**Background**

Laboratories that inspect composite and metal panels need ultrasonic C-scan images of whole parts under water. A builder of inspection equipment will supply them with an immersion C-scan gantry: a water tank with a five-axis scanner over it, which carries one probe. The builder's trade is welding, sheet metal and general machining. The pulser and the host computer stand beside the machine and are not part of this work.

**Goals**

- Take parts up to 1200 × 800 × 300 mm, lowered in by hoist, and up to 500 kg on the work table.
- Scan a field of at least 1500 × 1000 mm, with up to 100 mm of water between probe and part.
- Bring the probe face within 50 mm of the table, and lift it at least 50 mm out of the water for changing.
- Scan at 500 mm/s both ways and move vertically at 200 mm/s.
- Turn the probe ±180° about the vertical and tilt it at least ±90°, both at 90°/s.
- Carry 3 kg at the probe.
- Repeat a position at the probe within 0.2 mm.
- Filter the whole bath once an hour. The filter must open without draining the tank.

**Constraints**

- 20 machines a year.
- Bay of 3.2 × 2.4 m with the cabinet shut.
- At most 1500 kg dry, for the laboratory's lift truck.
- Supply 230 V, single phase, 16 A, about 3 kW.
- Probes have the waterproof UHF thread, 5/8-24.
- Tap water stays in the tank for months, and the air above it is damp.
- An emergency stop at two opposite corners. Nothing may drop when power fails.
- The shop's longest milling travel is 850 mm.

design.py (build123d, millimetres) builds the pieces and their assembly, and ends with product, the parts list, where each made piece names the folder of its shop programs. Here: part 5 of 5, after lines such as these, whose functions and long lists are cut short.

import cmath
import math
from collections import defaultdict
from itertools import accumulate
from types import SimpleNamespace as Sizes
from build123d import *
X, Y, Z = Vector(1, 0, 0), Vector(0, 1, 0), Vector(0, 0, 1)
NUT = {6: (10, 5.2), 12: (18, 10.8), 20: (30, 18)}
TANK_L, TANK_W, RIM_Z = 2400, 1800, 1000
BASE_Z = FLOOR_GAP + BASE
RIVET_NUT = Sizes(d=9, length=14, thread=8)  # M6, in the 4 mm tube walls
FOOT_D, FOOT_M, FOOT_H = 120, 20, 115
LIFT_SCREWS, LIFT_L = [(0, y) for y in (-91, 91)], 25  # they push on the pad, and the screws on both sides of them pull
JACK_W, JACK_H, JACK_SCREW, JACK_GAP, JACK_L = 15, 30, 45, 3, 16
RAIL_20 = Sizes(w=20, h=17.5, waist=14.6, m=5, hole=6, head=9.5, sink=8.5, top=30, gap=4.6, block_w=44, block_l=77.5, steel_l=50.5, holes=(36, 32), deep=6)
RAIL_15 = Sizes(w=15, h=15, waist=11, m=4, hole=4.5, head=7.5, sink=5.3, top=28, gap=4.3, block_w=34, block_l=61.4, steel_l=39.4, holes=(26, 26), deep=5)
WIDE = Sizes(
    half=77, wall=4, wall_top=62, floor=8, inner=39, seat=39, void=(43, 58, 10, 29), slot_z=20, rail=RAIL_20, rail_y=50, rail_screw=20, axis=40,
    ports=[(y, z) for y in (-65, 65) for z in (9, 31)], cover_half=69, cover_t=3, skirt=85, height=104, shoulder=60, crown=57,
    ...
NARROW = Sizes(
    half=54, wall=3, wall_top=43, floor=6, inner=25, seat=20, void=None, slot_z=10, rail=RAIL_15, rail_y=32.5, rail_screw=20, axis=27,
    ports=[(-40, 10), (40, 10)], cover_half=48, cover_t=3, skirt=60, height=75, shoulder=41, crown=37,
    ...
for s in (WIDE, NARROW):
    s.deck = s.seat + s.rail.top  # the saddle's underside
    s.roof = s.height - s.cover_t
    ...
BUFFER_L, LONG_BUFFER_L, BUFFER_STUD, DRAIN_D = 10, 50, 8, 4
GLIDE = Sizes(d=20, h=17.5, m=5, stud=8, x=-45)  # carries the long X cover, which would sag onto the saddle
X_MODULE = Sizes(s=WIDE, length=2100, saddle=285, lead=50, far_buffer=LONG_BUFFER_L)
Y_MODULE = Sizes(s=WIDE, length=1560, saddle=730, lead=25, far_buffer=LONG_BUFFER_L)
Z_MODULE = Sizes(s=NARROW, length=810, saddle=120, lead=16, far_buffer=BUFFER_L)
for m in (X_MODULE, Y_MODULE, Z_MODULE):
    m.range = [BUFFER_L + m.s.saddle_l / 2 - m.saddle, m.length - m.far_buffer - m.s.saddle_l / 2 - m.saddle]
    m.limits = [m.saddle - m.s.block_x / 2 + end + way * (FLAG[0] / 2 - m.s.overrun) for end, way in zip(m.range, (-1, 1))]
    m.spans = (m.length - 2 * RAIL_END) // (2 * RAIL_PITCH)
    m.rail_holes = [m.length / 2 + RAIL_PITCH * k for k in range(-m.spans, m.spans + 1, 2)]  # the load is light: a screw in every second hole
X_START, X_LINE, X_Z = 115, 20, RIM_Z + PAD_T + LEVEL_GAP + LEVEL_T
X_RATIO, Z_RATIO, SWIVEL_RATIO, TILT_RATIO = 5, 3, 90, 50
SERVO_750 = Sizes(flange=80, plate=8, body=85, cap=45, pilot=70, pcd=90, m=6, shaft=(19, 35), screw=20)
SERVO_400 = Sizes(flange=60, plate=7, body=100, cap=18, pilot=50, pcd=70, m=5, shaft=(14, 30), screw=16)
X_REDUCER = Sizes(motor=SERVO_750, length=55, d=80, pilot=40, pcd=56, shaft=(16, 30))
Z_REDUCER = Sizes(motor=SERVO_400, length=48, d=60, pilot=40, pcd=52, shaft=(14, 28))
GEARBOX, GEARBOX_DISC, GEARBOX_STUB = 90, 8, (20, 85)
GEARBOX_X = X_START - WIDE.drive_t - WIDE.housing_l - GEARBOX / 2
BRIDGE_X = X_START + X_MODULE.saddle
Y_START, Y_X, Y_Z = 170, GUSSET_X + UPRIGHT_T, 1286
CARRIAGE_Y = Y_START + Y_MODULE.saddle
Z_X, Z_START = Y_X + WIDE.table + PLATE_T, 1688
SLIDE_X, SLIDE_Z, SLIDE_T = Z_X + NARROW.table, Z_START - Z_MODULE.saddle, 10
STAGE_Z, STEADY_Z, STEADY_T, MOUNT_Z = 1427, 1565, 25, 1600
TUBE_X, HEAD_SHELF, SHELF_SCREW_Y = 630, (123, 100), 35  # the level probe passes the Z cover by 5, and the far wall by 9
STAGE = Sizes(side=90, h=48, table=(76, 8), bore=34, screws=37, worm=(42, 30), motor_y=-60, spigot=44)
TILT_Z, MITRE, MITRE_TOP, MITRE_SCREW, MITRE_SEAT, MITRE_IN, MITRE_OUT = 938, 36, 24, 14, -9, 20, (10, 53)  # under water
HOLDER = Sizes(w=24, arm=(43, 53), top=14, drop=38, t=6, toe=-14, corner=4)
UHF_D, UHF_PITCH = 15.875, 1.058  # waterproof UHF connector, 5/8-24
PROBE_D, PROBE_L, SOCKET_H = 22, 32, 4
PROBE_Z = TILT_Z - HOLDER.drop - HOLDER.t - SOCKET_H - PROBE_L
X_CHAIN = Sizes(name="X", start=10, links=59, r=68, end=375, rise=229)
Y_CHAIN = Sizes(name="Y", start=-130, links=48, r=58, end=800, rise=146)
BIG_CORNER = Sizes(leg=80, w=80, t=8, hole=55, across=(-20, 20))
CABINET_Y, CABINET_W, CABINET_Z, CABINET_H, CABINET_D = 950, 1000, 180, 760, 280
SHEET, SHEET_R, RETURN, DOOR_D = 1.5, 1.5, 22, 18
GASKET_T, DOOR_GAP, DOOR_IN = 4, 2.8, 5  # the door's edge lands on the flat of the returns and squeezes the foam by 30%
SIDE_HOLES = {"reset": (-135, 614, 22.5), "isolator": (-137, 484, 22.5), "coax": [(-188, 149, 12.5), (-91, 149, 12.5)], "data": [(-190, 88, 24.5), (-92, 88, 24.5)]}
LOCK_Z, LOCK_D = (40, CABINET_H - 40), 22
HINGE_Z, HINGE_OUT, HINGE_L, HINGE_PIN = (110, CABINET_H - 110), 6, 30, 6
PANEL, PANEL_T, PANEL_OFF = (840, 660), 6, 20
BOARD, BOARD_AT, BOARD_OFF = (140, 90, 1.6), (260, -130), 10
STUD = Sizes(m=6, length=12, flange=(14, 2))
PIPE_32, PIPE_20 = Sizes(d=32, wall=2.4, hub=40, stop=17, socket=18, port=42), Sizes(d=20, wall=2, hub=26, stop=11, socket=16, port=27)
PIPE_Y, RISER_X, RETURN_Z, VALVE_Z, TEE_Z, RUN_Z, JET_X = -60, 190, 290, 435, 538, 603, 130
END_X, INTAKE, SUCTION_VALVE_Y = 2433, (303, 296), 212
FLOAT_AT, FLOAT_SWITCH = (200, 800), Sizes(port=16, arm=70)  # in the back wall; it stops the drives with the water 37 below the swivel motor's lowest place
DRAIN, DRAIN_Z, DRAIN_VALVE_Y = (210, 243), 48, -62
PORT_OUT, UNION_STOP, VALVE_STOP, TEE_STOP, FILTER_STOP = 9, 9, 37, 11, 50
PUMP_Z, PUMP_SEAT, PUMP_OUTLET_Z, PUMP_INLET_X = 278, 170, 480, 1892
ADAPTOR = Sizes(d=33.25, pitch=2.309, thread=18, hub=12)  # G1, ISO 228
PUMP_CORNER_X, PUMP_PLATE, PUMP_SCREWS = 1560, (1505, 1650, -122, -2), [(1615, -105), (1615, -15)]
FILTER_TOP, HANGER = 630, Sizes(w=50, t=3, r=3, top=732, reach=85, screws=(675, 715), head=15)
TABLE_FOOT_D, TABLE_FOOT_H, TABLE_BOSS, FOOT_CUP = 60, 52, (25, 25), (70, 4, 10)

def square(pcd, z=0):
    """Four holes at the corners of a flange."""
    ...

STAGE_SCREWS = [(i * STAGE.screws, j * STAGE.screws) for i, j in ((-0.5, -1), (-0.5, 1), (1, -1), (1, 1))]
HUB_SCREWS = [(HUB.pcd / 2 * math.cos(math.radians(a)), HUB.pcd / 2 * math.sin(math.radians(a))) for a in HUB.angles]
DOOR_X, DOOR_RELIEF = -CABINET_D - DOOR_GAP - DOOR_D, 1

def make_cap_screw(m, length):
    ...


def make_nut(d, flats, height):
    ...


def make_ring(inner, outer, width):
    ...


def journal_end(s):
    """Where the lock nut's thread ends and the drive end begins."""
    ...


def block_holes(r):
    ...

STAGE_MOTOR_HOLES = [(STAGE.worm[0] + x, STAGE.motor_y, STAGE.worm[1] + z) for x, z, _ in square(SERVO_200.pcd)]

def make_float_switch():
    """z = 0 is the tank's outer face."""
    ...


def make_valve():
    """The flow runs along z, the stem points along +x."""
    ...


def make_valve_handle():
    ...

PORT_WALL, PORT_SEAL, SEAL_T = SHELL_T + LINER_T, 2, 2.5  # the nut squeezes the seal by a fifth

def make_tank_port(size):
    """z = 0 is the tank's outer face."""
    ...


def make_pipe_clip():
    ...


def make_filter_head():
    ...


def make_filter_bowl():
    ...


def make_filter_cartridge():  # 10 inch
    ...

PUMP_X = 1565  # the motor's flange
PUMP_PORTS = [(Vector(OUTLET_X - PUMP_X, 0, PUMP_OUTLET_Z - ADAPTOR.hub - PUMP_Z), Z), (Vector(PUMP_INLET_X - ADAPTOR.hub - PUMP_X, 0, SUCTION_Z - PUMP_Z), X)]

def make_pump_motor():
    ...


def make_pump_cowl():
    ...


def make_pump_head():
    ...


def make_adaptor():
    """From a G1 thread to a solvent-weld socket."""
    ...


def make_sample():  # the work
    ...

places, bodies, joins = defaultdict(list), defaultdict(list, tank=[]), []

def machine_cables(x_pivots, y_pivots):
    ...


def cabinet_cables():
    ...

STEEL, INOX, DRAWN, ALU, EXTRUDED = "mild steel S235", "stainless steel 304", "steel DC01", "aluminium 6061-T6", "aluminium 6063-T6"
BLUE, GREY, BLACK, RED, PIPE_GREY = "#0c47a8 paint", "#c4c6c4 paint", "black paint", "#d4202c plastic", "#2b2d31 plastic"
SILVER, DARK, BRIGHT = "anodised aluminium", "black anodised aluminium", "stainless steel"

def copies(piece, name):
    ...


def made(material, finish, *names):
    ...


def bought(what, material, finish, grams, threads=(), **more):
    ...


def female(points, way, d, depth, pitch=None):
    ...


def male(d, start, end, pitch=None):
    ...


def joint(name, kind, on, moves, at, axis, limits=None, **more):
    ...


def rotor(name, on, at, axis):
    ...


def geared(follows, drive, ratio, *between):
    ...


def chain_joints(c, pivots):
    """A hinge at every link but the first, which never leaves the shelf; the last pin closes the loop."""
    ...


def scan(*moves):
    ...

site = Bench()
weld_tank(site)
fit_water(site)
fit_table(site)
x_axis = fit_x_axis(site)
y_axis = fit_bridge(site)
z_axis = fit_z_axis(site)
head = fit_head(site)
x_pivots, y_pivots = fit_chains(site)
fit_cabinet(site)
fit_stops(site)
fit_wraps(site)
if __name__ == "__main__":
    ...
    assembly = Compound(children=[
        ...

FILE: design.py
        *copies(make_valve(), "Valve"),  # Valve
        *copies(make_valve_handle(), "Valve handle"),  # Valve handle
        *copies(make_tank_port(PIPE_32), "Tank port 32"),  # Tank port 32
        *copies(make_nut(PIPE_32.port, PIPE_32.port + 13, 12), "Port nut 32"),  # Port nut 32
        *copies(make_ring(PIPE_32.port, PIPE_32.port + 20, SEAL_T), "Port seal 32"),  # Port seal 32
        *copies(make_tank_port(PIPE_20), "Tank port 20"),  # Tank port 20
        *copies(make_nut(PIPE_20.port, PIPE_20.port + 13, 12), "Port nut 20"),  # Port nut 20
        *copies(make_ring(PIPE_20.port, PIPE_20.port + 20, SEAL_T), "Port seal 20"),  # Port seal 20
        *copies(make_float_switch(), "Float switch"),  # Float switch
        *copies(make_nut(FLOAT_SWITCH.port, FLOAT_SWITCH.port + 8, 8), "Float nut"),  # Float nut
        *copies(make_ring(FLOAT_SWITCH.port, FLOAT_SWITCH.port + 10, SEAL_T), "Float seal"),  # Float seal
        *copies(make_adaptor(), "Pump adaptor"),  # Pump adaptor
        *copies(make_pipe_clip(), "Pipe clip"),  # Pipe clip
        *copies(make_filter_head(), "Filter head"),  # Filter head
        *copies(make_filter_bowl(), "Filter bowl"),  # Filter bowl
        *copies(make_filter_cartridge(), "Filter cartridge"),  # Filter cartridge
        *copies(make_pump_motor(), "Pump motor"),  # Pump motor
        *copies(make_pump_cowl(), "Pump cowl"),  # Pump cowl
        *copies(make_pump_head(), "Pump head"),  # Pump head
        *copies(make_sample(), "Sample"),  # Sample
        *copies(make_cap_screw(3, 6), "Screw M3x6"),  # Screw M3x6
        *copies(make_cap_screw(3, 8), "Screw M3x8"),  # Screw M3x8
        *copies(make_cap_screw(3, 40), "Screw M3x40"),  # Screw M3x40
        *copies(make_cap_screw(4, 8), "Screw M4x8"),  # Screw M4x8
        *copies(make_cap_screw(4, 10), "Screw M4x10"),  # Screw M4x10
        *copies(make_cap_screw(4, 12), "Screw M4x12"),  # Screw M4x12
        *copies(make_cap_screw(4, 20), "Screw M4x20"),  # Screw M4x20
        *copies(make_cap_screw(4, 30), "Screw M4x30"),  # Screw M4x30
        *copies(make_cap_screw(5, 8), "Screw M5x8"),  # Screw M5x8
        *copies(make_cap_screw(5, 12), "Screw M5x12"),  # Screw M5x12
        *copies(make_cap_screw(5, 16), "Screw M5x16"),  # Screw M5x16
        *copies(make_cap_screw(5, 20), "Screw M5x20"),  # Screw M5x20
        *copies(make_cap_screw(5, 25), "Screw M5x25"),  # Screw M5x25
        *copies(make_cap_screw(5, 30), "Screw M5x30"),  # Screw M5x30
        *copies(make_cap_screw(5, 40), "Screw M5x40"),  # Screw M5x40
        *copies(make_cap_screw(6, 8), "Screw M6x8"),  # Screw M6x8
        *copies(make_cap_screw(6, 10), "Screw M6x10"),  # Screw M6x10
        *copies(make_cap_screw(6, 12), "Screw M6x12"),  # Screw M6x12
        *copies(make_cap_screw(6, 16), "Screw M6x16"),  # Screw M6x16
        *copies(make_cap_screw(6, 20), "Screw M6x20"),  # Screw M6x20
        *copies(make_cap_screw(6, 25), "Screw M6x25"),  # Screw M6x25
        *copies(make_cap_screw(6, 30), "Screw M6x30"),  # Screw M6x30
        *copies(make_cap_screw(6, 35), "Screw M6x35"),  # Screw M6x35
        *copies(make_cap_screw(6, 45), "Screw M6x45"),  # Screw M6x45
        *copies(make_cap_screw(6, 90), "Screw M6x90"),  # Screw M6x90
        *copies(make_cap_screw(8, 16), "Screw M8x16"),  # Screw M8x16
        *copies(make_cap_screw(8, 20), "Screw M8x20"),  # Screw M8x20
        *copies(make_cap_screw(8, 35), "Screw M8x35"),  # Screw M8x35
    ])

    pieces = {
        **made(STEEL, BLUE, "Front base", "Back base", "End base", "Bearer", "Foot plate", "Floor", "Front wall", "Back wall", "Near wall", "Far wall", "Near post", "Middle post", "Far post", "Stop post", "Plain post", "Front rim", "Back rim", "End rim", "Pad"),
        **made(INOX, BRIGHT, "Floor liner", "Front liner", "Back liner", "Near liner", "Far liner", "Near capping", "Far capping", "Side capping", "Foot cup", "Table", "Table boss", "Cross shaft", "Search tube", "Tilt shaft", "Tube foot", "Probe holder", "Filter hanger"),
        **made(EXTRUDED, SILVER, "X body", "Y body", "Z body", "X cover", "Y cover", "Z cover", "Beam", "X shelf", "Y shelf", "Cabinet rail", "Accessory rail"),
        **made(ALU, SILVER, "Levelling plate", "Guide block", "Wide saddle", "Narrow saddle", "Wide nut block", "Narrow nut block", "Wide drive block", "Narrow drive block", "Wide idle block", "Narrow idle block", "Wide housing", "Narrow housing", "Reducer plate", "Bridge foot", "Carriage plate", "Gusset", "End gusset", "Gusset sole", "Upright", "Housing upright", "Shelf post", "Shelf arm", "Pump plate", "Stop plate"),
        **made(ALU, DARK, "Slide plate", "Stage shelf", "Steady", "Tube hub", "Motor mount"),
        **made(STEEL, BLACK, "Window cover", "Narrow window cover", "Cable arm", "Cable mast", "Beam cap", "X tow bracket", "Y tow bracket"),
        **made(STEEL, "blackened steel", "Flag"),
        **made("acetal (POM)", "black plastic", "Bush"),
        **made(DRAWN, GREY, "Cabinet shell", "Cabinet top", "Cabinet floor", "Door"),
        **made("foam", "black rubber", "Door gasket"),
        **made("aluminium 5052-H32", "aluminium", "Mounting plate"),
        **made("FR4", "green plastic", "Interface board"),
        **made("PVC", PIPE_GREY, "Stub pipe", "Port pipe", "Riser pipe", "Short pipe", "Nipple pipe", "Return pipe", "Filter pipe", "Delivery pipe", "Link pipe", "Suction pipe", "Branch pipe", "Jet pipe"),
        "X epoxy bed": bought("mineral-filled epoxy casting resin for machine seats, 0.17 litre, poured in place", "resin", "dark grey plastic", 280),
        "Y epoxy bed": bought("mineral-filled epoxy casting resin for machine seats, 0.13 litre, poured in place", "resin", "dark grey plastic", 210),
        "X rail": bought("profile rail and carriage 20, standard, 2090 long, 17.8 kN", "bearing steel", "ground steel", 4600),
        "X rail block": bought("profile rail and carriage 20, standard, 2090 long, 17.8 kN", "bearing steel", "ground steel", 300, female(block_holes(RAIL_20), -Z, RAIL_20.m, RAIL_20.deep)),
        "X screw": bought("ball screw and nut 25 x 50, thread 2108 long, 14 kN", "bearing steel", "bright steel", 7900, male(WIDE.bearing[0], journal_end(WIDE), journal_end(WIDE) + WIDE.lock[1] + 2, 1)),
        "X ball nut": bought("ball screw and nut 25 x 50, thread 2108 long, 14 kN", "bearing steel", "grey steel", 660),
        "Y rail": bought("profile rail and carriage 20, standard, 1550 long, 17.8 kN", "bearing steel", "ground steel", 3400),
        "Y rail block": bought("profile rail and carriage 20, standard, 1550 long, 17.8 kN", "bearing steel", "ground steel", 300, female(block_holes(RAIL_20), -Z, RAIL_20.m, RAIL_20.deep)),
        "Y screw": bought("ball screw and nut 25 x 25, thread 1568 long, 16.6 kN", "bearing steel", "bright steel", 5900, male(WIDE.bearing[0], journal_end(WIDE), journal_end(WIDE) + WIDE.lock[1] + 2, 1)),
        "Y ball nut": bought("ball screw and nut 25 x 25, thread 1568 long, 16.6 kN", "bearing steel", "grey steel", 660),
        "Z rail": bought("profile rail and carriage 15, black chrome against rust, double seals and lubricator, 800 long, 11.4 kN", "bearing steel", "ground steel", 1150),
        "Z rail block": bought("profile rail and carriage 15, black chrome against rust, double seals and lubricator, 800 long, 11.4 kN", "bearing steel", "ground steel", 180, female(block_holes(RAIL_15), -Z, RAIL_15.m, RAIL_15.deep)),
        "Z screw": bought("ball screw and nut 16 x 16, black chrome against rust, wipers and lubricator, thread 818 long, 7.1 kN", "bearing steel", "bright steel", 1250, male(NARROW.bearing[0], journal_end(NARROW), journal_end(NARROW) + NARROW.lock[1] + 2, 1)),
        "Z ball nut": bought("ball screw and nut 16 x 16, black chrome against rust, wipers and lubricator, thread 818 long, 7.1 kN", "bearing steel", "grey steel", 190),
        "Wide thrust inner ring": bought("angular contact ball bearing 7004 AC, sealed, for mounting in pairs", "bearing steel", "ground steel", 22),
        "Wide floating inner ring": {"bought": "BEARING 6004"},
        "Wide thrust outer ring": bought("angular contact ball bearing 7004 AC, sealed, for mounting in pairs", "bearing steel", "ground steel", 46),
        "Wide floating outer ring": {"bought": "BEARING 6004"},
        "Wide lock nut": bought("precision lock nut M20x1 with locking screw", "steel", "blackened steel", 33, female([(0, 0, 0)], Z, WIDE.bearing[0], WIDE.lock[1], 1)),
        "Wide circlip": bought("shaft circlip DIN 471 20 x 1.2", "spring steel", "blackened steel", 1.3),
        "Narrow thrust inner ring": bought("angular contact ball bearing 7001 AC, sealed, for mounting in pairs", "bearing steel", "ground steel", 7),
        "Narrow floating inner ring": {"bought": "BEARING 6000"},
        "Narrow thrust outer ring": bought("angular contact ball bearing 7001 AC, sealed, for mounting in pairs", "bearing steel", "ground steel", 14),
        "Narrow floating outer ring": {"bought": "BEARING 6000"},
        "Narrow lock nut": bought("precision lock nut M12x1 with locking screw", "steel", "blackened steel", 10, female([(0, 0, 0)], Z, NARROW.bearing[0], NARROW.lock[1], 1)),
        "Narrow circlip": bought("shaft circlip DIN 471 10 x 1", "spring steel", "blackened steel", 0.5),
        "Wide coupling": bought("backlash-free jaw coupling with clamp hubs 40 x 44, bores 17 and 19, 21 N m, 42 N m peak", "aluminium", SILVER, 110),
        "Narrow coupling": bought("backlash-free jaw coupling with keyed clamp hubs 30 x 32, bores 10 and 14, 11 N m, 22 N m peak", "aluminium", SILVER, 45),
        "Shaft coupling": bought("bellows clamp coupling 42 x 50, bores 20 and 25, 30 N m, 45 N m peak", "stainless steel", BRIGHT, 260),
        "Tilt coupling": bought("stainless clamp coupling 18 x 24, bores 8, 5 N m", "stainless steel", BRIGHT, 30),
        "Key": bought("parallel key DIN 6885 A 3 x 3 x 10", "steel", "bright steel", 0.7),
        "Buffer": bought("rubber stop buffer 15 x 10, stud M4", "rubber", "black rubber", 4, male(NARROW.buffer_m, -BUFFER_STUD, 0)),
        "Wide buffer": bought("polyurethane stop buffer 25 x 10, 90 Shore A, stud M6", "TPU", "black rubber", 10, male(WIDE.buffer_m, -BUFFER_STUD, 0)),
        "Long buffer": bought("polyurethane stop buffer 25 x 50, 90 Shore A, stud M6", "TPU", "black rubber", 34, male(WIDE.buffer_m, -BUFFER_STUD, 0)),
        "Cover glide": bought("screw-in glide 20 x 17.5, stud M5", "PA6", "white plastic", 7, male(GLIDE.m, -GLIDE.stud, 0)),
        "Rivet nut": bought("knurled blind rivet nut M6, flush head, wall 3 to 5", "steel", "zinc steel", 3.5, female([(0, 0, -RIVET_NUT.length)], Z, 6, RIVET_NUT.thread)),
        "Washer": bought("hardened clamping washer M8, DIN 6340, 23 x 4", "steel", "blackened steel", 11),
        "Washer M8": {"bought": "ISO7089 M8"},
        "Line screw": bought("set screw M6 x 16, flat point, with locking patch", "steel", "blackened steel", 4, male(6, -JACK_L, 0)),
        "Lift screw": bought("set screw M8 x 25, flat point, with locking patch", "steel", "blackened steel", 8, male(8, -LIFT_L, 0)),
        "Earth stud": bought("earthing weld stud M6 x 12 with a 14 mm contact flange, steel 4.8", "mild steel S235", "bright steel", 5, male(STUD.m, STUD.flange[1], STUD.length)),
        "Nut M6": {"bought": "ISO4032 M6"},
        "Grommet": bought("oval rubber grommet for a 30 x 10 slot, opening 27 x 7", "rubber EPDM", "black rubber", 1.1),
        "Sensor": bought("inductive proximity sensor, flat, 24 V PNP, normally closed, 4 mm, IP67", "PBT", "black plastic", 25),
        "Sensor nut": bought("T-slot nut for profile, slot 5, M4", "mild steel", "zinc steel", 3, female([(0, 0, -0.7)], -Z, 4, 4.3)),
        "Slot nut": bought("T-slot nut for profile, slot 8, M6", "mild steel", "zinc steel", 7, female([(0, 0, -0.7)], -Z, 6, 6.3)),
        "Large motor": bought("AC servo motor 230 V 750 W, 80 flange, 2.39 N m, 3000 rpm, absolute encoder", "aluminium", "light grey paint", 1800),
        "Large motor cap": bought("AC servo motor 230 V 750 W, 80 flange, 2.39 N m, 3000 rpm, absolute encoder", "PBT", "black plastic", 250),
        "Large motor rotor": bought("AC servo motor 230 V 750 W, 80 flange, 2.39 N m, 3000 rpm, absolute encoder", "steel", "bright steel", 650),
        "Z motor": bought("AC servo motor 230 V 400 W, 60 flange, 1.27 N m, 3000 rpm, 24 V brake, absolute encoder", "aluminium", "light grey paint", 1150),
        "Z motor cap": bought("AC servo motor 230 V 400 W, 60 flange, 1.27 N m, 3000 rpm, 24 V brake, absolute encoder", "PBT", "black plastic", 100),
        "Z motor rotor": bought("AC servo motor 230 V 400 W, 60 flange, 1.27 N m, 3000 rpm, 24 V brake, absolute encoder", "steel", "bright steel", 450),
        "Swivel motor": bought("AC servo motor 230 V 200 W, 60 flange, 0.64 N m, 3000 rpm, IP67, battery-free multi-turn absolute encoder", "aluminium", BLACK, 550),
        "Swivel motor cap": bought("AC servo motor 230 V 200 W, 60 flange, 0.64 N m, 3000 rpm, IP67, battery-free multi-turn absolute encoder", "PBT", "black plastic", 100),
        "Swivel motor rotor": bought("AC servo motor 230 V 200 W, 60 flange, 0.64 N m, 3000 rpm, IP67, battery-free multi-turn absolute encoder", "steel", "bright steel", 200),
        "Tilt motor": bought("AC servo motor 230 V 50 W, 40 flange, 0.16 N m, 3000 rpm, 24 V brake of 0.16 N m, IP67, end sockets, battery-free multi-turn absolute encoder", "aluminium", BLACK, 390),
        "Tilt motor cap": bought("AC servo motor 230 V 50 W, 40 flange, 0.16 N m, 3000 rpm, 24 V brake of 0.16 N m, IP67, end sockets, battery-free multi-turn absolute encoder", "PBT", "black plastic", 50),
        "Tilt motor rotor": bought("AC servo motor 230 V 50 W, 40 flange, 0.16 N m, 3000 rpm, 24 V brake of 0.16 N m, IP67, end sockets, battery-free multi-turn absolute encoder", "steel", "bright steel", 200),
        "X reducer": bought("planetary reducer 80 with clamp hub, 5:1, 50 N m", "steel", "blackened steel", 1550, female(square(SERVO_750.pcd, -X_REDUCER.length), Z, 6, 14)),
        "X reducer input": bought("planetary reducer 80 with clamp hub, 5:1, 50 N m", "steel", "bright steel", 100),
        "X reducer output": bought("planetary reducer 80 with clamp hub, 5:1, 50 N m", "steel", "bright steel", 150),
        "Z reducer": bought("planetary reducer 60 with clamp hub, 3:1, 18 N m", "steel", "blackened steel", 630, female(square(SERVO_400.pcd, -Z_REDUCER.length), Z, 5, 14) + female(square(Z_REDUCER.pcd), -Z, 4, 9)),
        "Z reducer input": bought("planetary reducer 60 with clamp hub, 3:1, 18 N m", "steel", "bright steel", 110),
        "Z reducer output": bought("planetary reducer 60 with clamp hub, 3:1, 18 N m", "steel", "bright steel", 110),
        "Gearbox": bought("spiral bevel gearbox 90, 1:1, through shaft, 60 N m", "aluminium", "grey steel", 3200, female([(x, -GEARBOX / 2, z) for x, z, _ in square(X_REDUCER.pcd)], Y, 5, 11)),
        "Gearbox shaft": bought("spiral bevel gearbox 90, 1:1, through shaft, 60 N m", "steel", "bright steel", 550),
        "Gearbox output": bought("spiral bevel gearbox 90, 1:1, through shaft, 60 N m", "steel", "bright steel", 190),
        "Far gearbox": bought("spiral bevel gearbox 90, 1:1, single input, reversed rotation, 60 N m", "aluminium", "grey steel", 3200),
        "Far gearbox shaft": bought("spiral bevel gearbox 90, 1:1, single input, reversed rotation, 60 N m", "steel", "bright steel", 620),
        "Far gearbox output": bought("spiral bevel gearbox 90, 1:1, single input, reversed rotation, 60 N m", "steel", "bright steel", 190),
        "Swivel stage": bought("hollow rotary table, worm reducer 90:1 with clamp hub, crossed roller bearing, 20 N m, 50 N m peak", "aluminium", DARK, 800, female(STAGE_MOTOR_HOLES, Y, 5, 12) + female([(x, y, 0) for x, y in STAGE_SCREWS], Z, 5, 10)),
        "Swivel table": bought("hollow rotary table, worm reducer 90:1 with clamp hub, crossed roller bearing, 20 N m, 50 N m peak", "steel", "blackened steel", 600, female([(x, y, STAGE.h + STAGE.table[1]) for x, y in HUB_SCREWS], -Z, 4, 10)),
        "Swivel worm": bought("hollow rotary table, worm reducer 90:1 with clamp hub, crossed roller bearing, 20 N m, 50 N m peak", "steel", "bright steel", 180),
        "Mitre box": bought("stainless right-angle gearbox 36, mitre input and size 11 strain wave output, 50:1, 2 arcmin, sealed IP68, 5.5 N m, 8.3 N m peak", "stainless steel", BRIGHT, 430),
        "Mitre input": bought("stainless right-angle gearbox 36, mitre input and size 11 strain wave output, 50:1, 2 arcmin, sealed IP68, 5.5 N m, 8.3 N m peak", "stainless steel", BRIGHT, 13),
        "Mitre output": bought("stainless right-angle gearbox 36, mitre input and size 11 strain wave output, 50:1, 2 arcmin, sealed IP68, 5.5 N m, 8.3 N m peak", "stainless steel", BRIGHT, 40),
        "Cover screw": {"bought": "ISO7380 M4x10"},
        "Dowel": {"bought": "ISO2338 5x16"},
        "Long dowel": {"bought": "ISO2338 5x28"},
        "Set screw": bought("stainless set screw M5 x 10, A4, flat point, with locking patch", "stainless steel 316", BRIGHT, 1, male(5, -10, 0)),
        "Probe socket": bought("waterproof UHF probe adaptor 5/8-24 with O-ring and side lead, M16x1", "stainless steel", BRIGHT, 35, male(16, 0, HOLDER.t, 1) + male(UHF_D, -SOCKET_H - 10, -SOCKET_H, UHF_PITCH)),
        "Probe": bought("focused immersion transducer 5 MHz, 13 mm, UHF 5/8-24", "stainless steel", BRIGHT, 45, female([(0, 0, 0)], -Z, UHF_D, 11, UHF_PITCH)),
        "X chain link": bought("enclosed cable chain 25 x 57, pitch 46, R 68, with pins and strain-relief end brackets", "PA6-GF30", "black plastic", 48),
        "X chain pin": bought("enclosed cable chain 25 x 57, pitch 46, R 68, with pins and strain-relief end brackets", "PA6", "#f0c020 plastic", 1.3),
        "X chain foot": bought("enclosed cable chain 25 x 57, pitch 46, R 68, with pins and strain-relief end brackets", "PA6-GF30", "black plastic", 55),
        "X chain head": bought("enclosed cable chain 25 x 57, pitch 46, R 68, with pins and strain-relief end brackets", "PA6-GF30", "black plastic", 55),
        "Y chain link": bought("enclosed cable chain 25 x 57, pitch 46, R 58, with pins and strain-relief end brackets", "PA6-GF30", "#2a2a2e plastic", 48),
        "Y chain pin": bought("enclosed cable chain 25 x 57, pitch 46, R 58, with pins and strain-relief end brackets", "PA6", "#2a2a2e plastic", 1.3),
        "Y chain foot": bought("enclosed cable chain 25 x 57, pitch 46, R 58, with pins and strain-relief end brackets", "PA6-GF30", "#2a2a2e plastic", 55),
        "Y chain head": bought("enclosed cable chain 25 x 57, pitch 46, R 58, with pins and strain-relief end brackets", "PA6-GF30", "#2a2a2e plastic", 55),
        "Shelf cap": bought("push-in end cap for profile 30 x 90", "PA6", "black plastic", 10),
        "Wrap clip": bought("stand-off conduit clip 27, M6", "PA6", "black plastic", 9),
        "Tank wrap": bought("spiral cable wrap 40, 1.2 m", "LDPE", "black plastic", 200),
        "Bridge wrap": bought("spiral cable wrap 25, 0.35 m", "LDPE", "black plastic", 38),
        "Head wrap": bought("spiral cable wrap 19, 0.35 m", "LDPE", "black plastic", 24),
        "Bundle clip": bought("P-clip for cables 19, M5", "PA6", "black plastic", 3),
        "Head plug": bought("plug-in terminal block pair, 4 poles, 24 V, on a screw foot", "PA6", "#2f9a5c plastic", 14),
        "Probe coupler": bought("triaxial bulkhead coupler for push-pull plugs size 00, insulated, 50 ohm, M12", "brass", "chrome", 16, male(12, -12, 0, 1)),
        "Big corner": bought("die-cast corner bracket 80 x 80 x 80", "aluminium", "aluminium", 330),
        "Pump corner": bought("die-cast corner bracket 80 x 80 x 80, black", "aluminium", BLACK, 330),
        "Slim corner": bought("die-cast corner bracket 80 x 80 x 28", "aluminium", "aluminium", 140),
        "Small corner": bought("die-cast corner bracket 30 x 30 x 28", "aluminium", "aluminium", 25),
        "Levelling foot": bought("levelling foot M20 x 80, base 120, rubber pad, 2000 kg", "steel", "chrome", 1300, male(FOOT_M, 0.29 * FOOT_D, FOOT_H)),
        "Table foot": bought("stainless levelling foot M12 x 35 with hexagon socket, base 60, 500 kg", "stainless steel", BRIGHT, 200, male(12, 18, TABLE_FOOT_H)),
        "Nut M20": {"bought": "ISO4032 M20"},
        "Nut M12": bought("stainless hexagon nut M12, A2", "stainless steel", BRIGHT, 15, female([(0, 0, 0)], Z, 12, NUT[12][1])),
        "Nut M22": bought("hex lock nut M22x1.5", "brass", "nickel", 10, female([(0, 0, 0)], Z, 22, 5, 1.5)),
        "Socket nut": bought("hex lock nut M12x1", "brass", "nickel", 2, female([(0, 0, 0)], Z, 12, 3, 1)),
        "Nut M24": bought("hex lock nut M24x1", "brass", "nickel", 9, female([(0, 0, 0)], Z, 24, 4, 1)),
        "Nut M50": bought("hex lock nut M50x1.5", "brass", "nickel", 65, female([(0, 0, 0)], Z, 50, 7, 1.5)),
        "Nut M25": bought("hex lock nut M25x1.5", "brass", "nickel", 19, female([(0, 0, 0)], Z, 25, 6, 1.5)),
        "Reset button": bought("lit push button 22 mm, blue, one make contact, 24 V", "PC", "#1450b4 plastic", 20, male(22, -20, 0, 1.5)),
        "Coaxial socket": bought("BNC bulkhead socket, insulated, 50 ohm", "brass", "chrome", 14, male(12, -10, 0, 1)),
        "Data socket": bought("sealed circular panel socket, 12 poles, metal, M24", "zinc", "chrome", 45, male(24, -16, 0, 1)),
        "Mains inlet": bought("CEE appliance inlet 230 V 16 A, 2 poles and earth, M50", "PA6", "#1450b4 plastic", 130, male(50, -20, 0, 1.5)),
        "Large gland": bought("conduit gland M50x1.5 with clamp ring for 40 mm", "PA6", "black plastic", 70, male(50, -12, 0, 1.5)),
        "Small gland": bought("cable gland M25x1.5 with strain relief, for 14 mm", "PA6", "black plastic", 18, male(25, -10, 0, 1.5)),
        "Isolator plate": bought("rotary isolator 230 V 25 A, 2 poles, padlockable, plate 64 x 64", "PC", "#f0c020 plastic", 35, male(22, -14, 0, 1.5)),
        "Isolator knob": bought("rotary isolator 230 V 25 A, 2 poles, padlockable, plate 64 x 64", "PC", RED, 30),
        "Isolator block": bought("contact block of the isolator, 230 V 25 A", "PA6", "dark grey plastic", 110, female([(0, 0, 0)], Z, 22, 14, 1.5)),
        "Stop base": bought("emergency stop box with mounting ears, 40 mm mushroom, two break contacts, 24 V", "PC", "black plastic", 90),
        "Stop lid": bought("emergency stop box with mounting ears, 40 mm mushroom, two break contacts, 24 V", "PC", "#f0c020 plastic", 45),
        "Stop button": bought("emergency stop box with mounting ears, 40 mm mushroom, two break contacts, 24 V", "PC", RED, 35),
        "Hinge knuckle": bought("weld-on hinge 11 x 60 with a knurled drive-in pin, 25 kg a pair", "mild steel", GREY, 24),
        "Hinge socket": bought("weld-on hinge 11 x 60 with a knurled drive-in pin, 25 kg a pair", "mild steel", GREY, 24),
        "Hinge pin": bought("weld-on hinge 11 x 60 with a knurled drive-in pin, 25 kg a pair", "steel", "zinc steel", 14),
        "Earth lug": bought("earth ring lug M6 with a captive toothed lock washer, 2.5 mm2", "copper", "nickel", 3),
        "Lock body": bought("quarter-turn cabinet latch with lockable wing knob, 22 mm", "zinc", GREY, 45, male(LOCK_D, -DOOR_D, 0, 1.5)),
        "Lock insert": bought("quarter-turn cabinet latch with lockable wing knob, 22 mm", "zinc", GREY, 35),
        "Lock tongue": bought("quarter-turn cabinet latch with lockable wing knob, 22 mm", "steel", "zinc steel", 16),
        "Plate standoff": bought("hexagon standoff M6 x 20, tapped through", "steel", "zinc steel", 9, female([(0, 0, 0)], Z, 6, PANEL_OFF)),
        "Board standoff": bought("hexagon standoff M3 x 10, male and female", "brass", "brass", 2, male(3, -5, 0) + female([(0, 0, BOARD_OFF)], -Z, 3, 6)),
        "Large drive": bought("servo drive 230 V 750 W, 5.5 A, 17 A peak, with safe torque off, limit and quick-stop inputs and a brake output", "PC", "dark grey plastic", 1300),
        "Small drive": bought("servo drive 230 V to 400 W, 2.8 A, 10 A peak, with safe torque off, limit and quick-stop inputs and a brake output", "PC", "dark grey plastic", 1000),
        "DIN rail": bought("top-hat rail 35 x 7.5, 640 long", "steel", "zinc steel", 220),
        "Breaker": bought("clip-on residual current breaker 230 V C16 30 mA, type F", "PA6", "white plastic", 220),
        "Mains filter": bought("clip-on mains filter 230 V 20 A", "PA6", "aluminium", 550),
        "Contactor": bought("clip-on contactor 18 A, 24 V coil with suppressor", "PA6", "light grey plastic", 380),
        "Power supply": bought("clip-on power supply 230 V to 24 V 120 W", "PA6", "aluminium", 600),
        "Safety relay": bought("clip-on safety relay, two channels, two instant contacts and three that open 0.5 s later, manual reset, 24 V", "PA6", "#f0c020 plastic", 300),
        "Terminals": bought("clip-on terminal row, 24 ways with earth, 32 A", "PA6", "light grey plastic", 260),
        "Wiring duct": bought("slotted wiring duct 40 x 50, 700 long", "PVC", "light grey plastic", 220),
        "Inline plug": bought("circular in-line connector pair M23, 12 poles, on an adhesive saddle", "zinc", "nickel", 110),
        "Elbow 32": bought("PVC solvent-weld elbow 32", "PVC", PIPE_GREY, 45),
        "Elbow 20": bought("PVC solvent-weld elbow 20", "PVC", PIPE_GREY, 15),
        "Tee": bought("PVC reducing tee 32 x 20", "PVC", PIPE_GREY, 45),
        "Union": bought("PVC union 32 with EPDM O-ring", "PVC", PIPE_GREY, 110),
        "Check union": bought("PVC union 32 with a non-return flap, EPDM", "PVC", PIPE_GREY, 120),
        "Valve": bought("PVC true-union ball valve 32, EPDM seals", "PVC", PIPE_GREY, 230),
        "Valve handle": bought("PVC true-union ball valve 32, EPDM seals", "PVC", RED, 70),
        "Tank port 32": bought("PVC tank connector 32", "PVC", PIPE_GREY, 64, male(PIPE_32.port, -PORT_WALL, PORT_OUT + PIPE_32.socket, 2)),
        "Port nut 32": bought("PVC back nut for a tank connector 32", "PVC", PIPE_GREY, 16, female([(0, 0, 0)], Z, PIPE_32.port, 12, 2)),
        "Port seal 32": bought("EPDM flat seal for a tank connector 32", "rubber EPDM", "black rubber", 4),
        "Tank port 20": bought("PVC tank connector 20", "PVC", PIPE_GREY, 40, male(PIPE_20.port, -PORT_WALL, PORT_OUT + PIPE_20.socket, 2)),
        "Port nut 20": bought("PVC back nut for a tank connector 20", "PVC", PIPE_GREY, 10, female([(0, 0, 0)], Z, PIPE_20.port, 12, 2)),
        "Port seal 20": bought("EPDM flat seal for a tank connector 20", "rubber EPDM", "black rubber", 2),
        "Float switch": bought("side-mounted float switch M16, reed contact that opens on rising water, 24 V", "PP", "white plastic", 22, male(FLOAT_SWITCH.port, -PORT_WALL, 18, 2)),
        "Float nut": bought("PP back nut for a float switch M16", "PP", "white plastic", 2, female([(0, 0, 0)], Z, FLOAT_SWITCH.port, 8, 2)),
        "Float seal": bought("EPDM flat seal for a float switch M16", "rubber EPDM", "black rubber", 1),
        "Pump adaptor": bought("PVC threaded adaptor, 32 socket to 1 inch", "PVC", PIPE_GREY, 35, male(ADAPTOR.d, -ADAPTOR.thread, 0, ADAPTOR.pitch)),

        "Pipe clip": bought("stand-off pipe clip 32, brass insert M6", "PP", "black plastic", 45, female([(0, -BIG_CORNER.hole - PIPE_Y, 0)], Z, 6, 12)),
        "Filter head": bought("stainless 10 inch filter housing with 10 micron cartridge, 32 mm ports", "stainless steel", BRIGHT, 900, female([(x, 0, FILTER_TOP - RUN_Z) for x in (-HANGER.head, HANGER.head)], -Z, 5, 10)),
        "Filter bowl": bought("stainless 10 inch filter housing with 10 micron cartridge, 32 mm ports", "stainless steel", BRIGHT, 1000),
        "Filter cartridge": bought("stainless 10 inch filter housing with 10 micron cartridge, 32 mm ports", "PP", "white plastic", 120),
        "Pump motor": bought("self-priming pump with strainer, 230 V 550 W, 6 m3/h, thermal cut-out and dry-run switch", "aluminium", "#1c6e62 paint", 7200, female([(x - PUMP_X, y - PIPE_Y, PUMP_SEAT - PUMP_Z) for x, y in PUMP_SCREWS], Z, 8, 12)),
        "Pump cowl": bought("self-priming pump with strainer, 230 V 550 W, 6 m3/h, thermal cut-out and dry-run switch", "PP", "black plastic", 500),
        "Pump head": bought("self-priming pump with strainer, 230 V 550 W, 6 m3/h, thermal cut-out and dry-run switch", "PP-GF30", "black plastic", 2100, [thread for mouth, way in PUMP_PORTS for thread in female([mouth], -way, ADAPTOR.d, ADAPTOR.thread + 3, ADAPTOR.pitch)]),
        "Sample": bought("carbon-fibre test panel 600 x 450 x 10", "CFRP", "dark grey plastic", 4200, prop=True),
        **{name: {"bought": "ISO4762 " + name.split()[1]} for name in places if name.startswith("Screw M")},
        "Screw M3x40": {"bought": "ISO4762 M3x40", "material": "stainless steel 316", "finish": BRIGHT},  # under water
    }

    screw_z, y_screw_x, z_screw_x, tube = X_Z + WIDE.axis, Y_X + WIDE.axis, Z_X + NARROW.axis, (TUBE_X, CARRIAGE_Y, TILT_Z)
    (x_links, x_loop), (y_links, y_loop) = chain_joints(X_CHAIN, x_pivots), chain_joints(Y_CHAIN, y_pivots)
    product = {
        "name": "Immersion ultrasonic C-scan gantry",
        "yearly": 20,
        "pieces": pieces,
        "bodies": bodies,
        "joins": joins,
        "joints": [
            joint("x", "slide", "tank", "bridge", (BRIDGE_X, X_LINE, screw_z), X, X_MODULE.range),
            joint("y", "slide", "bridge", "carriage", (y_screw_x, CARRIAGE_Y, Y_Z), Y, Y_MODULE.range),
            joint("z", "slide", "carriage", "slide", (z_screw_x, CARRIAGE_Y, SLIDE_Z), -Z, Z_MODULE.range),
            joint("swivel", "hinge", "slide", "tube", (TUBE_X, CARRIAGE_Y, STAGE_Z), Z, [-180, 180]),
            joint("tilt", "hinge", "tube", "probe", tube, Y, [-120, 120]),
            rotor("x near screw", "tank", (X_START, X_LINE, screw_z), X),
            rotor("x far screw", "tank", (X_START, TANK_W - X_LINE, screw_z), X),
            rotor("cross shaft", "tank", (GEARBOX_X, TANK_W / 2, screw_z), Y),
            rotor("x rotor", "tank", (GEARBOX_X, X_LINE - GEARBOX, screw_z), Y),
            rotor("y screw", "bridge", (y_screw_x, Y_START, Y_Z), Y),
            rotor("z screw", "carriage", (z_screw_x, CARRIAGE_Y, Z_START), -Z),
            rotor("z rotor", "carriage", (z_screw_x, CARRIAGE_Y, Z_START + 130), -Z),
            rotor("swivel rotor", "slide", (TUBE_X + STAGE.worm[0], CARRIAGE_Y, STAGE_Z + STAGE.worm[1]), Y),
            rotor("tilt shaft", "tube", (TUBE_X, CARRIAGE_Y, MOUNT_Z), Z),
            joint("lock 1", "hinge", "door", "lock 1", (DOOR_X, CABINET_Y, CABINET_Z + LOCK_Z[0]), -X, [0, 90]),
            joint("lock 2", "hinge", "door", "lock 2", (DOOR_X, CABINET_Y, CABINET_Z + LOCK_Z[1]), -X, [0, 90]),
            joint("door", "hinge", "tank", "door", (-CABINET_D - DOOR_GAP / 2, CABINET_Y + CABINET_W / 2 + HINGE_OUT, CABINET_Z + HINGE_Z[0]), -Z, [0, 195], holds_by="hand"),
            joint("isolator", "hinge", "tank", "isolator", (SIDE_HOLES["isolator"][0], CABINET_Y - CABINET_W / 2, CABINET_Z + SIDE_HOLES["isolator"][1]), -Y, [0, 90], holds_by=["Isolator knob-1", "Isolator plate-1"]),
            joint("return valve", "hinge", "tank", "return handle", (RISER_X, PIPE_Y, VALVE_Z), Y, [0, 90], holds_by=["Valve handle-3", "Valve-3"]),
            joint("suction valve", "hinge", "tank", "suction handle", (END_X, SUCTION_VALVE_Y, INTAKE[1]), X, [0, 90], holds_by=["Valve handle-2", "Valve-2"]),
            joint("drain valve", "hinge", "tank", "drain handle", (DRAIN[0], DRAIN_VALVE_Y, DRAIN_Z), Z, [-90, 0], holds_by=["Valve handle-1", "Valve-1"]),
            *x_links,
            *y_links,
        ],
        "loops": [x_loop, y_loop],
        "stops": [
            {"joint": name, "at": end, "between": [module.saddle, buffer]}
            for name, module, sizes in (("x", x_axis.near, X_MODULE), ("y", y_axis, Y_MODULE), ("z", z_axis, Z_MODULE)) for end, buffer in zip(sizes.range, module.buffers)
        ],
        "couples": [
            geared("x near screw", "x", -360 / X_MODULE.lead, x_axis.near.screw, x_axis.near.nut),
            geared("x far screw", "x", -360 / X_MODULE.lead, x_axis.far.screw, x_axis.far.nut),
            geared("cross shaft", "x near screw", 1, x_axis.near.through, x_axis.near.output),
            geared("x rotor", "cross shaft", X_RATIO, x_axis.hub, x_axis.carrier),
            geared("y screw", "y", -360 / Y_MODULE.lead, y_axis.screw, y_axis.nut),
            geared("z screw", "z", -360 / Z_MODULE.lead, z_axis.screw, z_axis.nut),
            geared("z rotor", "z screw", Z_RATIO, z_axis.hub, z_axis.carrier),
            geared("swivel rotor", "swivel", SWIVEL_RATIO, head.worm, head.table),
            geared("tilt shaft", "tilt", TILT_RATIO, head.pinion, head.output),
        ],
        # Each rating is the motor's torque x its gearing x the efficiency of gears and screw; the swivel and tilt drives limit their current to these peaks.
        # At peak, each X coupling carries 16 N m of its 21, the Y coupling 7, the Z coupling 10.5 of its 11, and the tilt shaft 0.3, which winds it up by 0.01 degrees at the probe
        "drives": [
            {"joint": "x", "by": x_axis.motor, "rated": 1200, "peak": 3600, "speed": 500},
            {"joint": "y", "by": y_axis.motor, "rated": 540, "peak": 1600, "speed": 500},
            {"joint": "z", "by": z_axis.motor, "rated": 1250, "peak": 3700, "speed": 200, "brake": True},
            {"joint": "swivel", "by": head.swivel, "rated": 20, "peak": 40, "speed": 90},
            {"joint": "tilt", "by": head.tilt, "rated": 3.6, "peak": 7, "speed": 90, "brake": True},
        ],
        "tools": [{"on": "Probe-1", "at": [TUBE_X, CARRIAGE_Y, PROBE_Z], "payload_kg": 3}],
        # Supply: 230 V single phase, 16 A, at the inlet; isolator, C16 breaker with 30 mA trip, and mains filter.
        #   230 V, 11 A, through the first contactor and the terminals: five drives, 2.15 kW of motors in all
        #   230 V, 3.5 A, through the second contactor, which the interface board switches: the pump
        #   24 V, 5 A, from the rail supply: safety relay, reset button, and the interface board with the sensors, the brakes and the pump contactor's coil
        # Motors: X and Y on the large drives (5.5 A, 17 A peak); Z, swivel and tilt on the small ones (2.8 A, 10 A peak). Each has a power
        #   cable (4 x 0.75 with earth, Z and tilt with two more cores for the brake) and an encoder cable to the same drive. Both brakes hang on the board's brake output, which the
        #   Z and tilt drives call through their brake outputs in series, and on a late contact of the safety relay: a trip of either drive, a stop or a power cut sets them, and the host has no say.
        # Sensors: X home and warning (x near), X limits (x far), Y limits (y near, y far), Z limits (z): eight inputs of the interface board. Its drives terminal
        #   passes the six limits by plain copper to the limit inputs of the X, Y and Z drives, which brake at peak current by themselves; the host only reads them.
        # Swivel and tilt keep their zero in multi-turn encoders; it is taught by squaring the probe on the table's echo.
        # Water level: the float switch lies in series with one channel of the near stop button.
        # Stop buttons: two channels each (near stop, far stop) to the safety relay. An instant contact calls the quick stop of all five drives, by the same lead as
        #   their safe torque off; 0.5 s later the late contacts drop the first contactor, the drives' torque and the brakes until the blue button resets it.
        # Earth: from the inlet to the mounting plate, and by a lead and lug of its own to cabinet, door, tank and bridge; every motor and the pump has an earth core.
        # Heat: 170 W leave through 2.5 m2 of cabinet wall at a rise of 12 K, so it needs no fan.
        # Host: one data socket carries the drives' bus and the encoder pulses that fire the probe, the other the board's lines.
        #   The probe's lead, which parts at a coupler on the head, and the home mark end at the two BNC sockets.
        "cables": machine_cables(x_pivots, y_pivots) + cabinet_cables(),
        "order": site.steps,
        "carries": [{"on": ["Table-1"], "newtons": 5000}],
        "show": scan(
            (1.2, {"x": 420, "y": -200, "z": 240}),
            (1.2, {"z": 480}),
            (0.8, {"y": 200}),
            (0.3, {"x": 570}),
            (0.8, {"y": -200}),
            (0.3, {"x": 720}),
            (0.8, {"y": 200, "swivel": 70, "tilt": 45}),
            (2.4, {"x": 0, "y": 0, "z": 0, "swivel": 0, "tilt": 0}),
        ),
        "spec": {
            "grams": 1000000,
            "volts": 230,
            "watts": 3000,
            "flows": [{"of": "water", "bar": 0.1, "in": [*DRAIN, BASE_Z], "out": [DRAIN[0], DRAIN_VALVE_Y - VALVE_STOP, DRAIN_Z], "open": {"drain valve": -90}, "shut": {"drain valve": 0}, "bore": 20}],
        },
    }
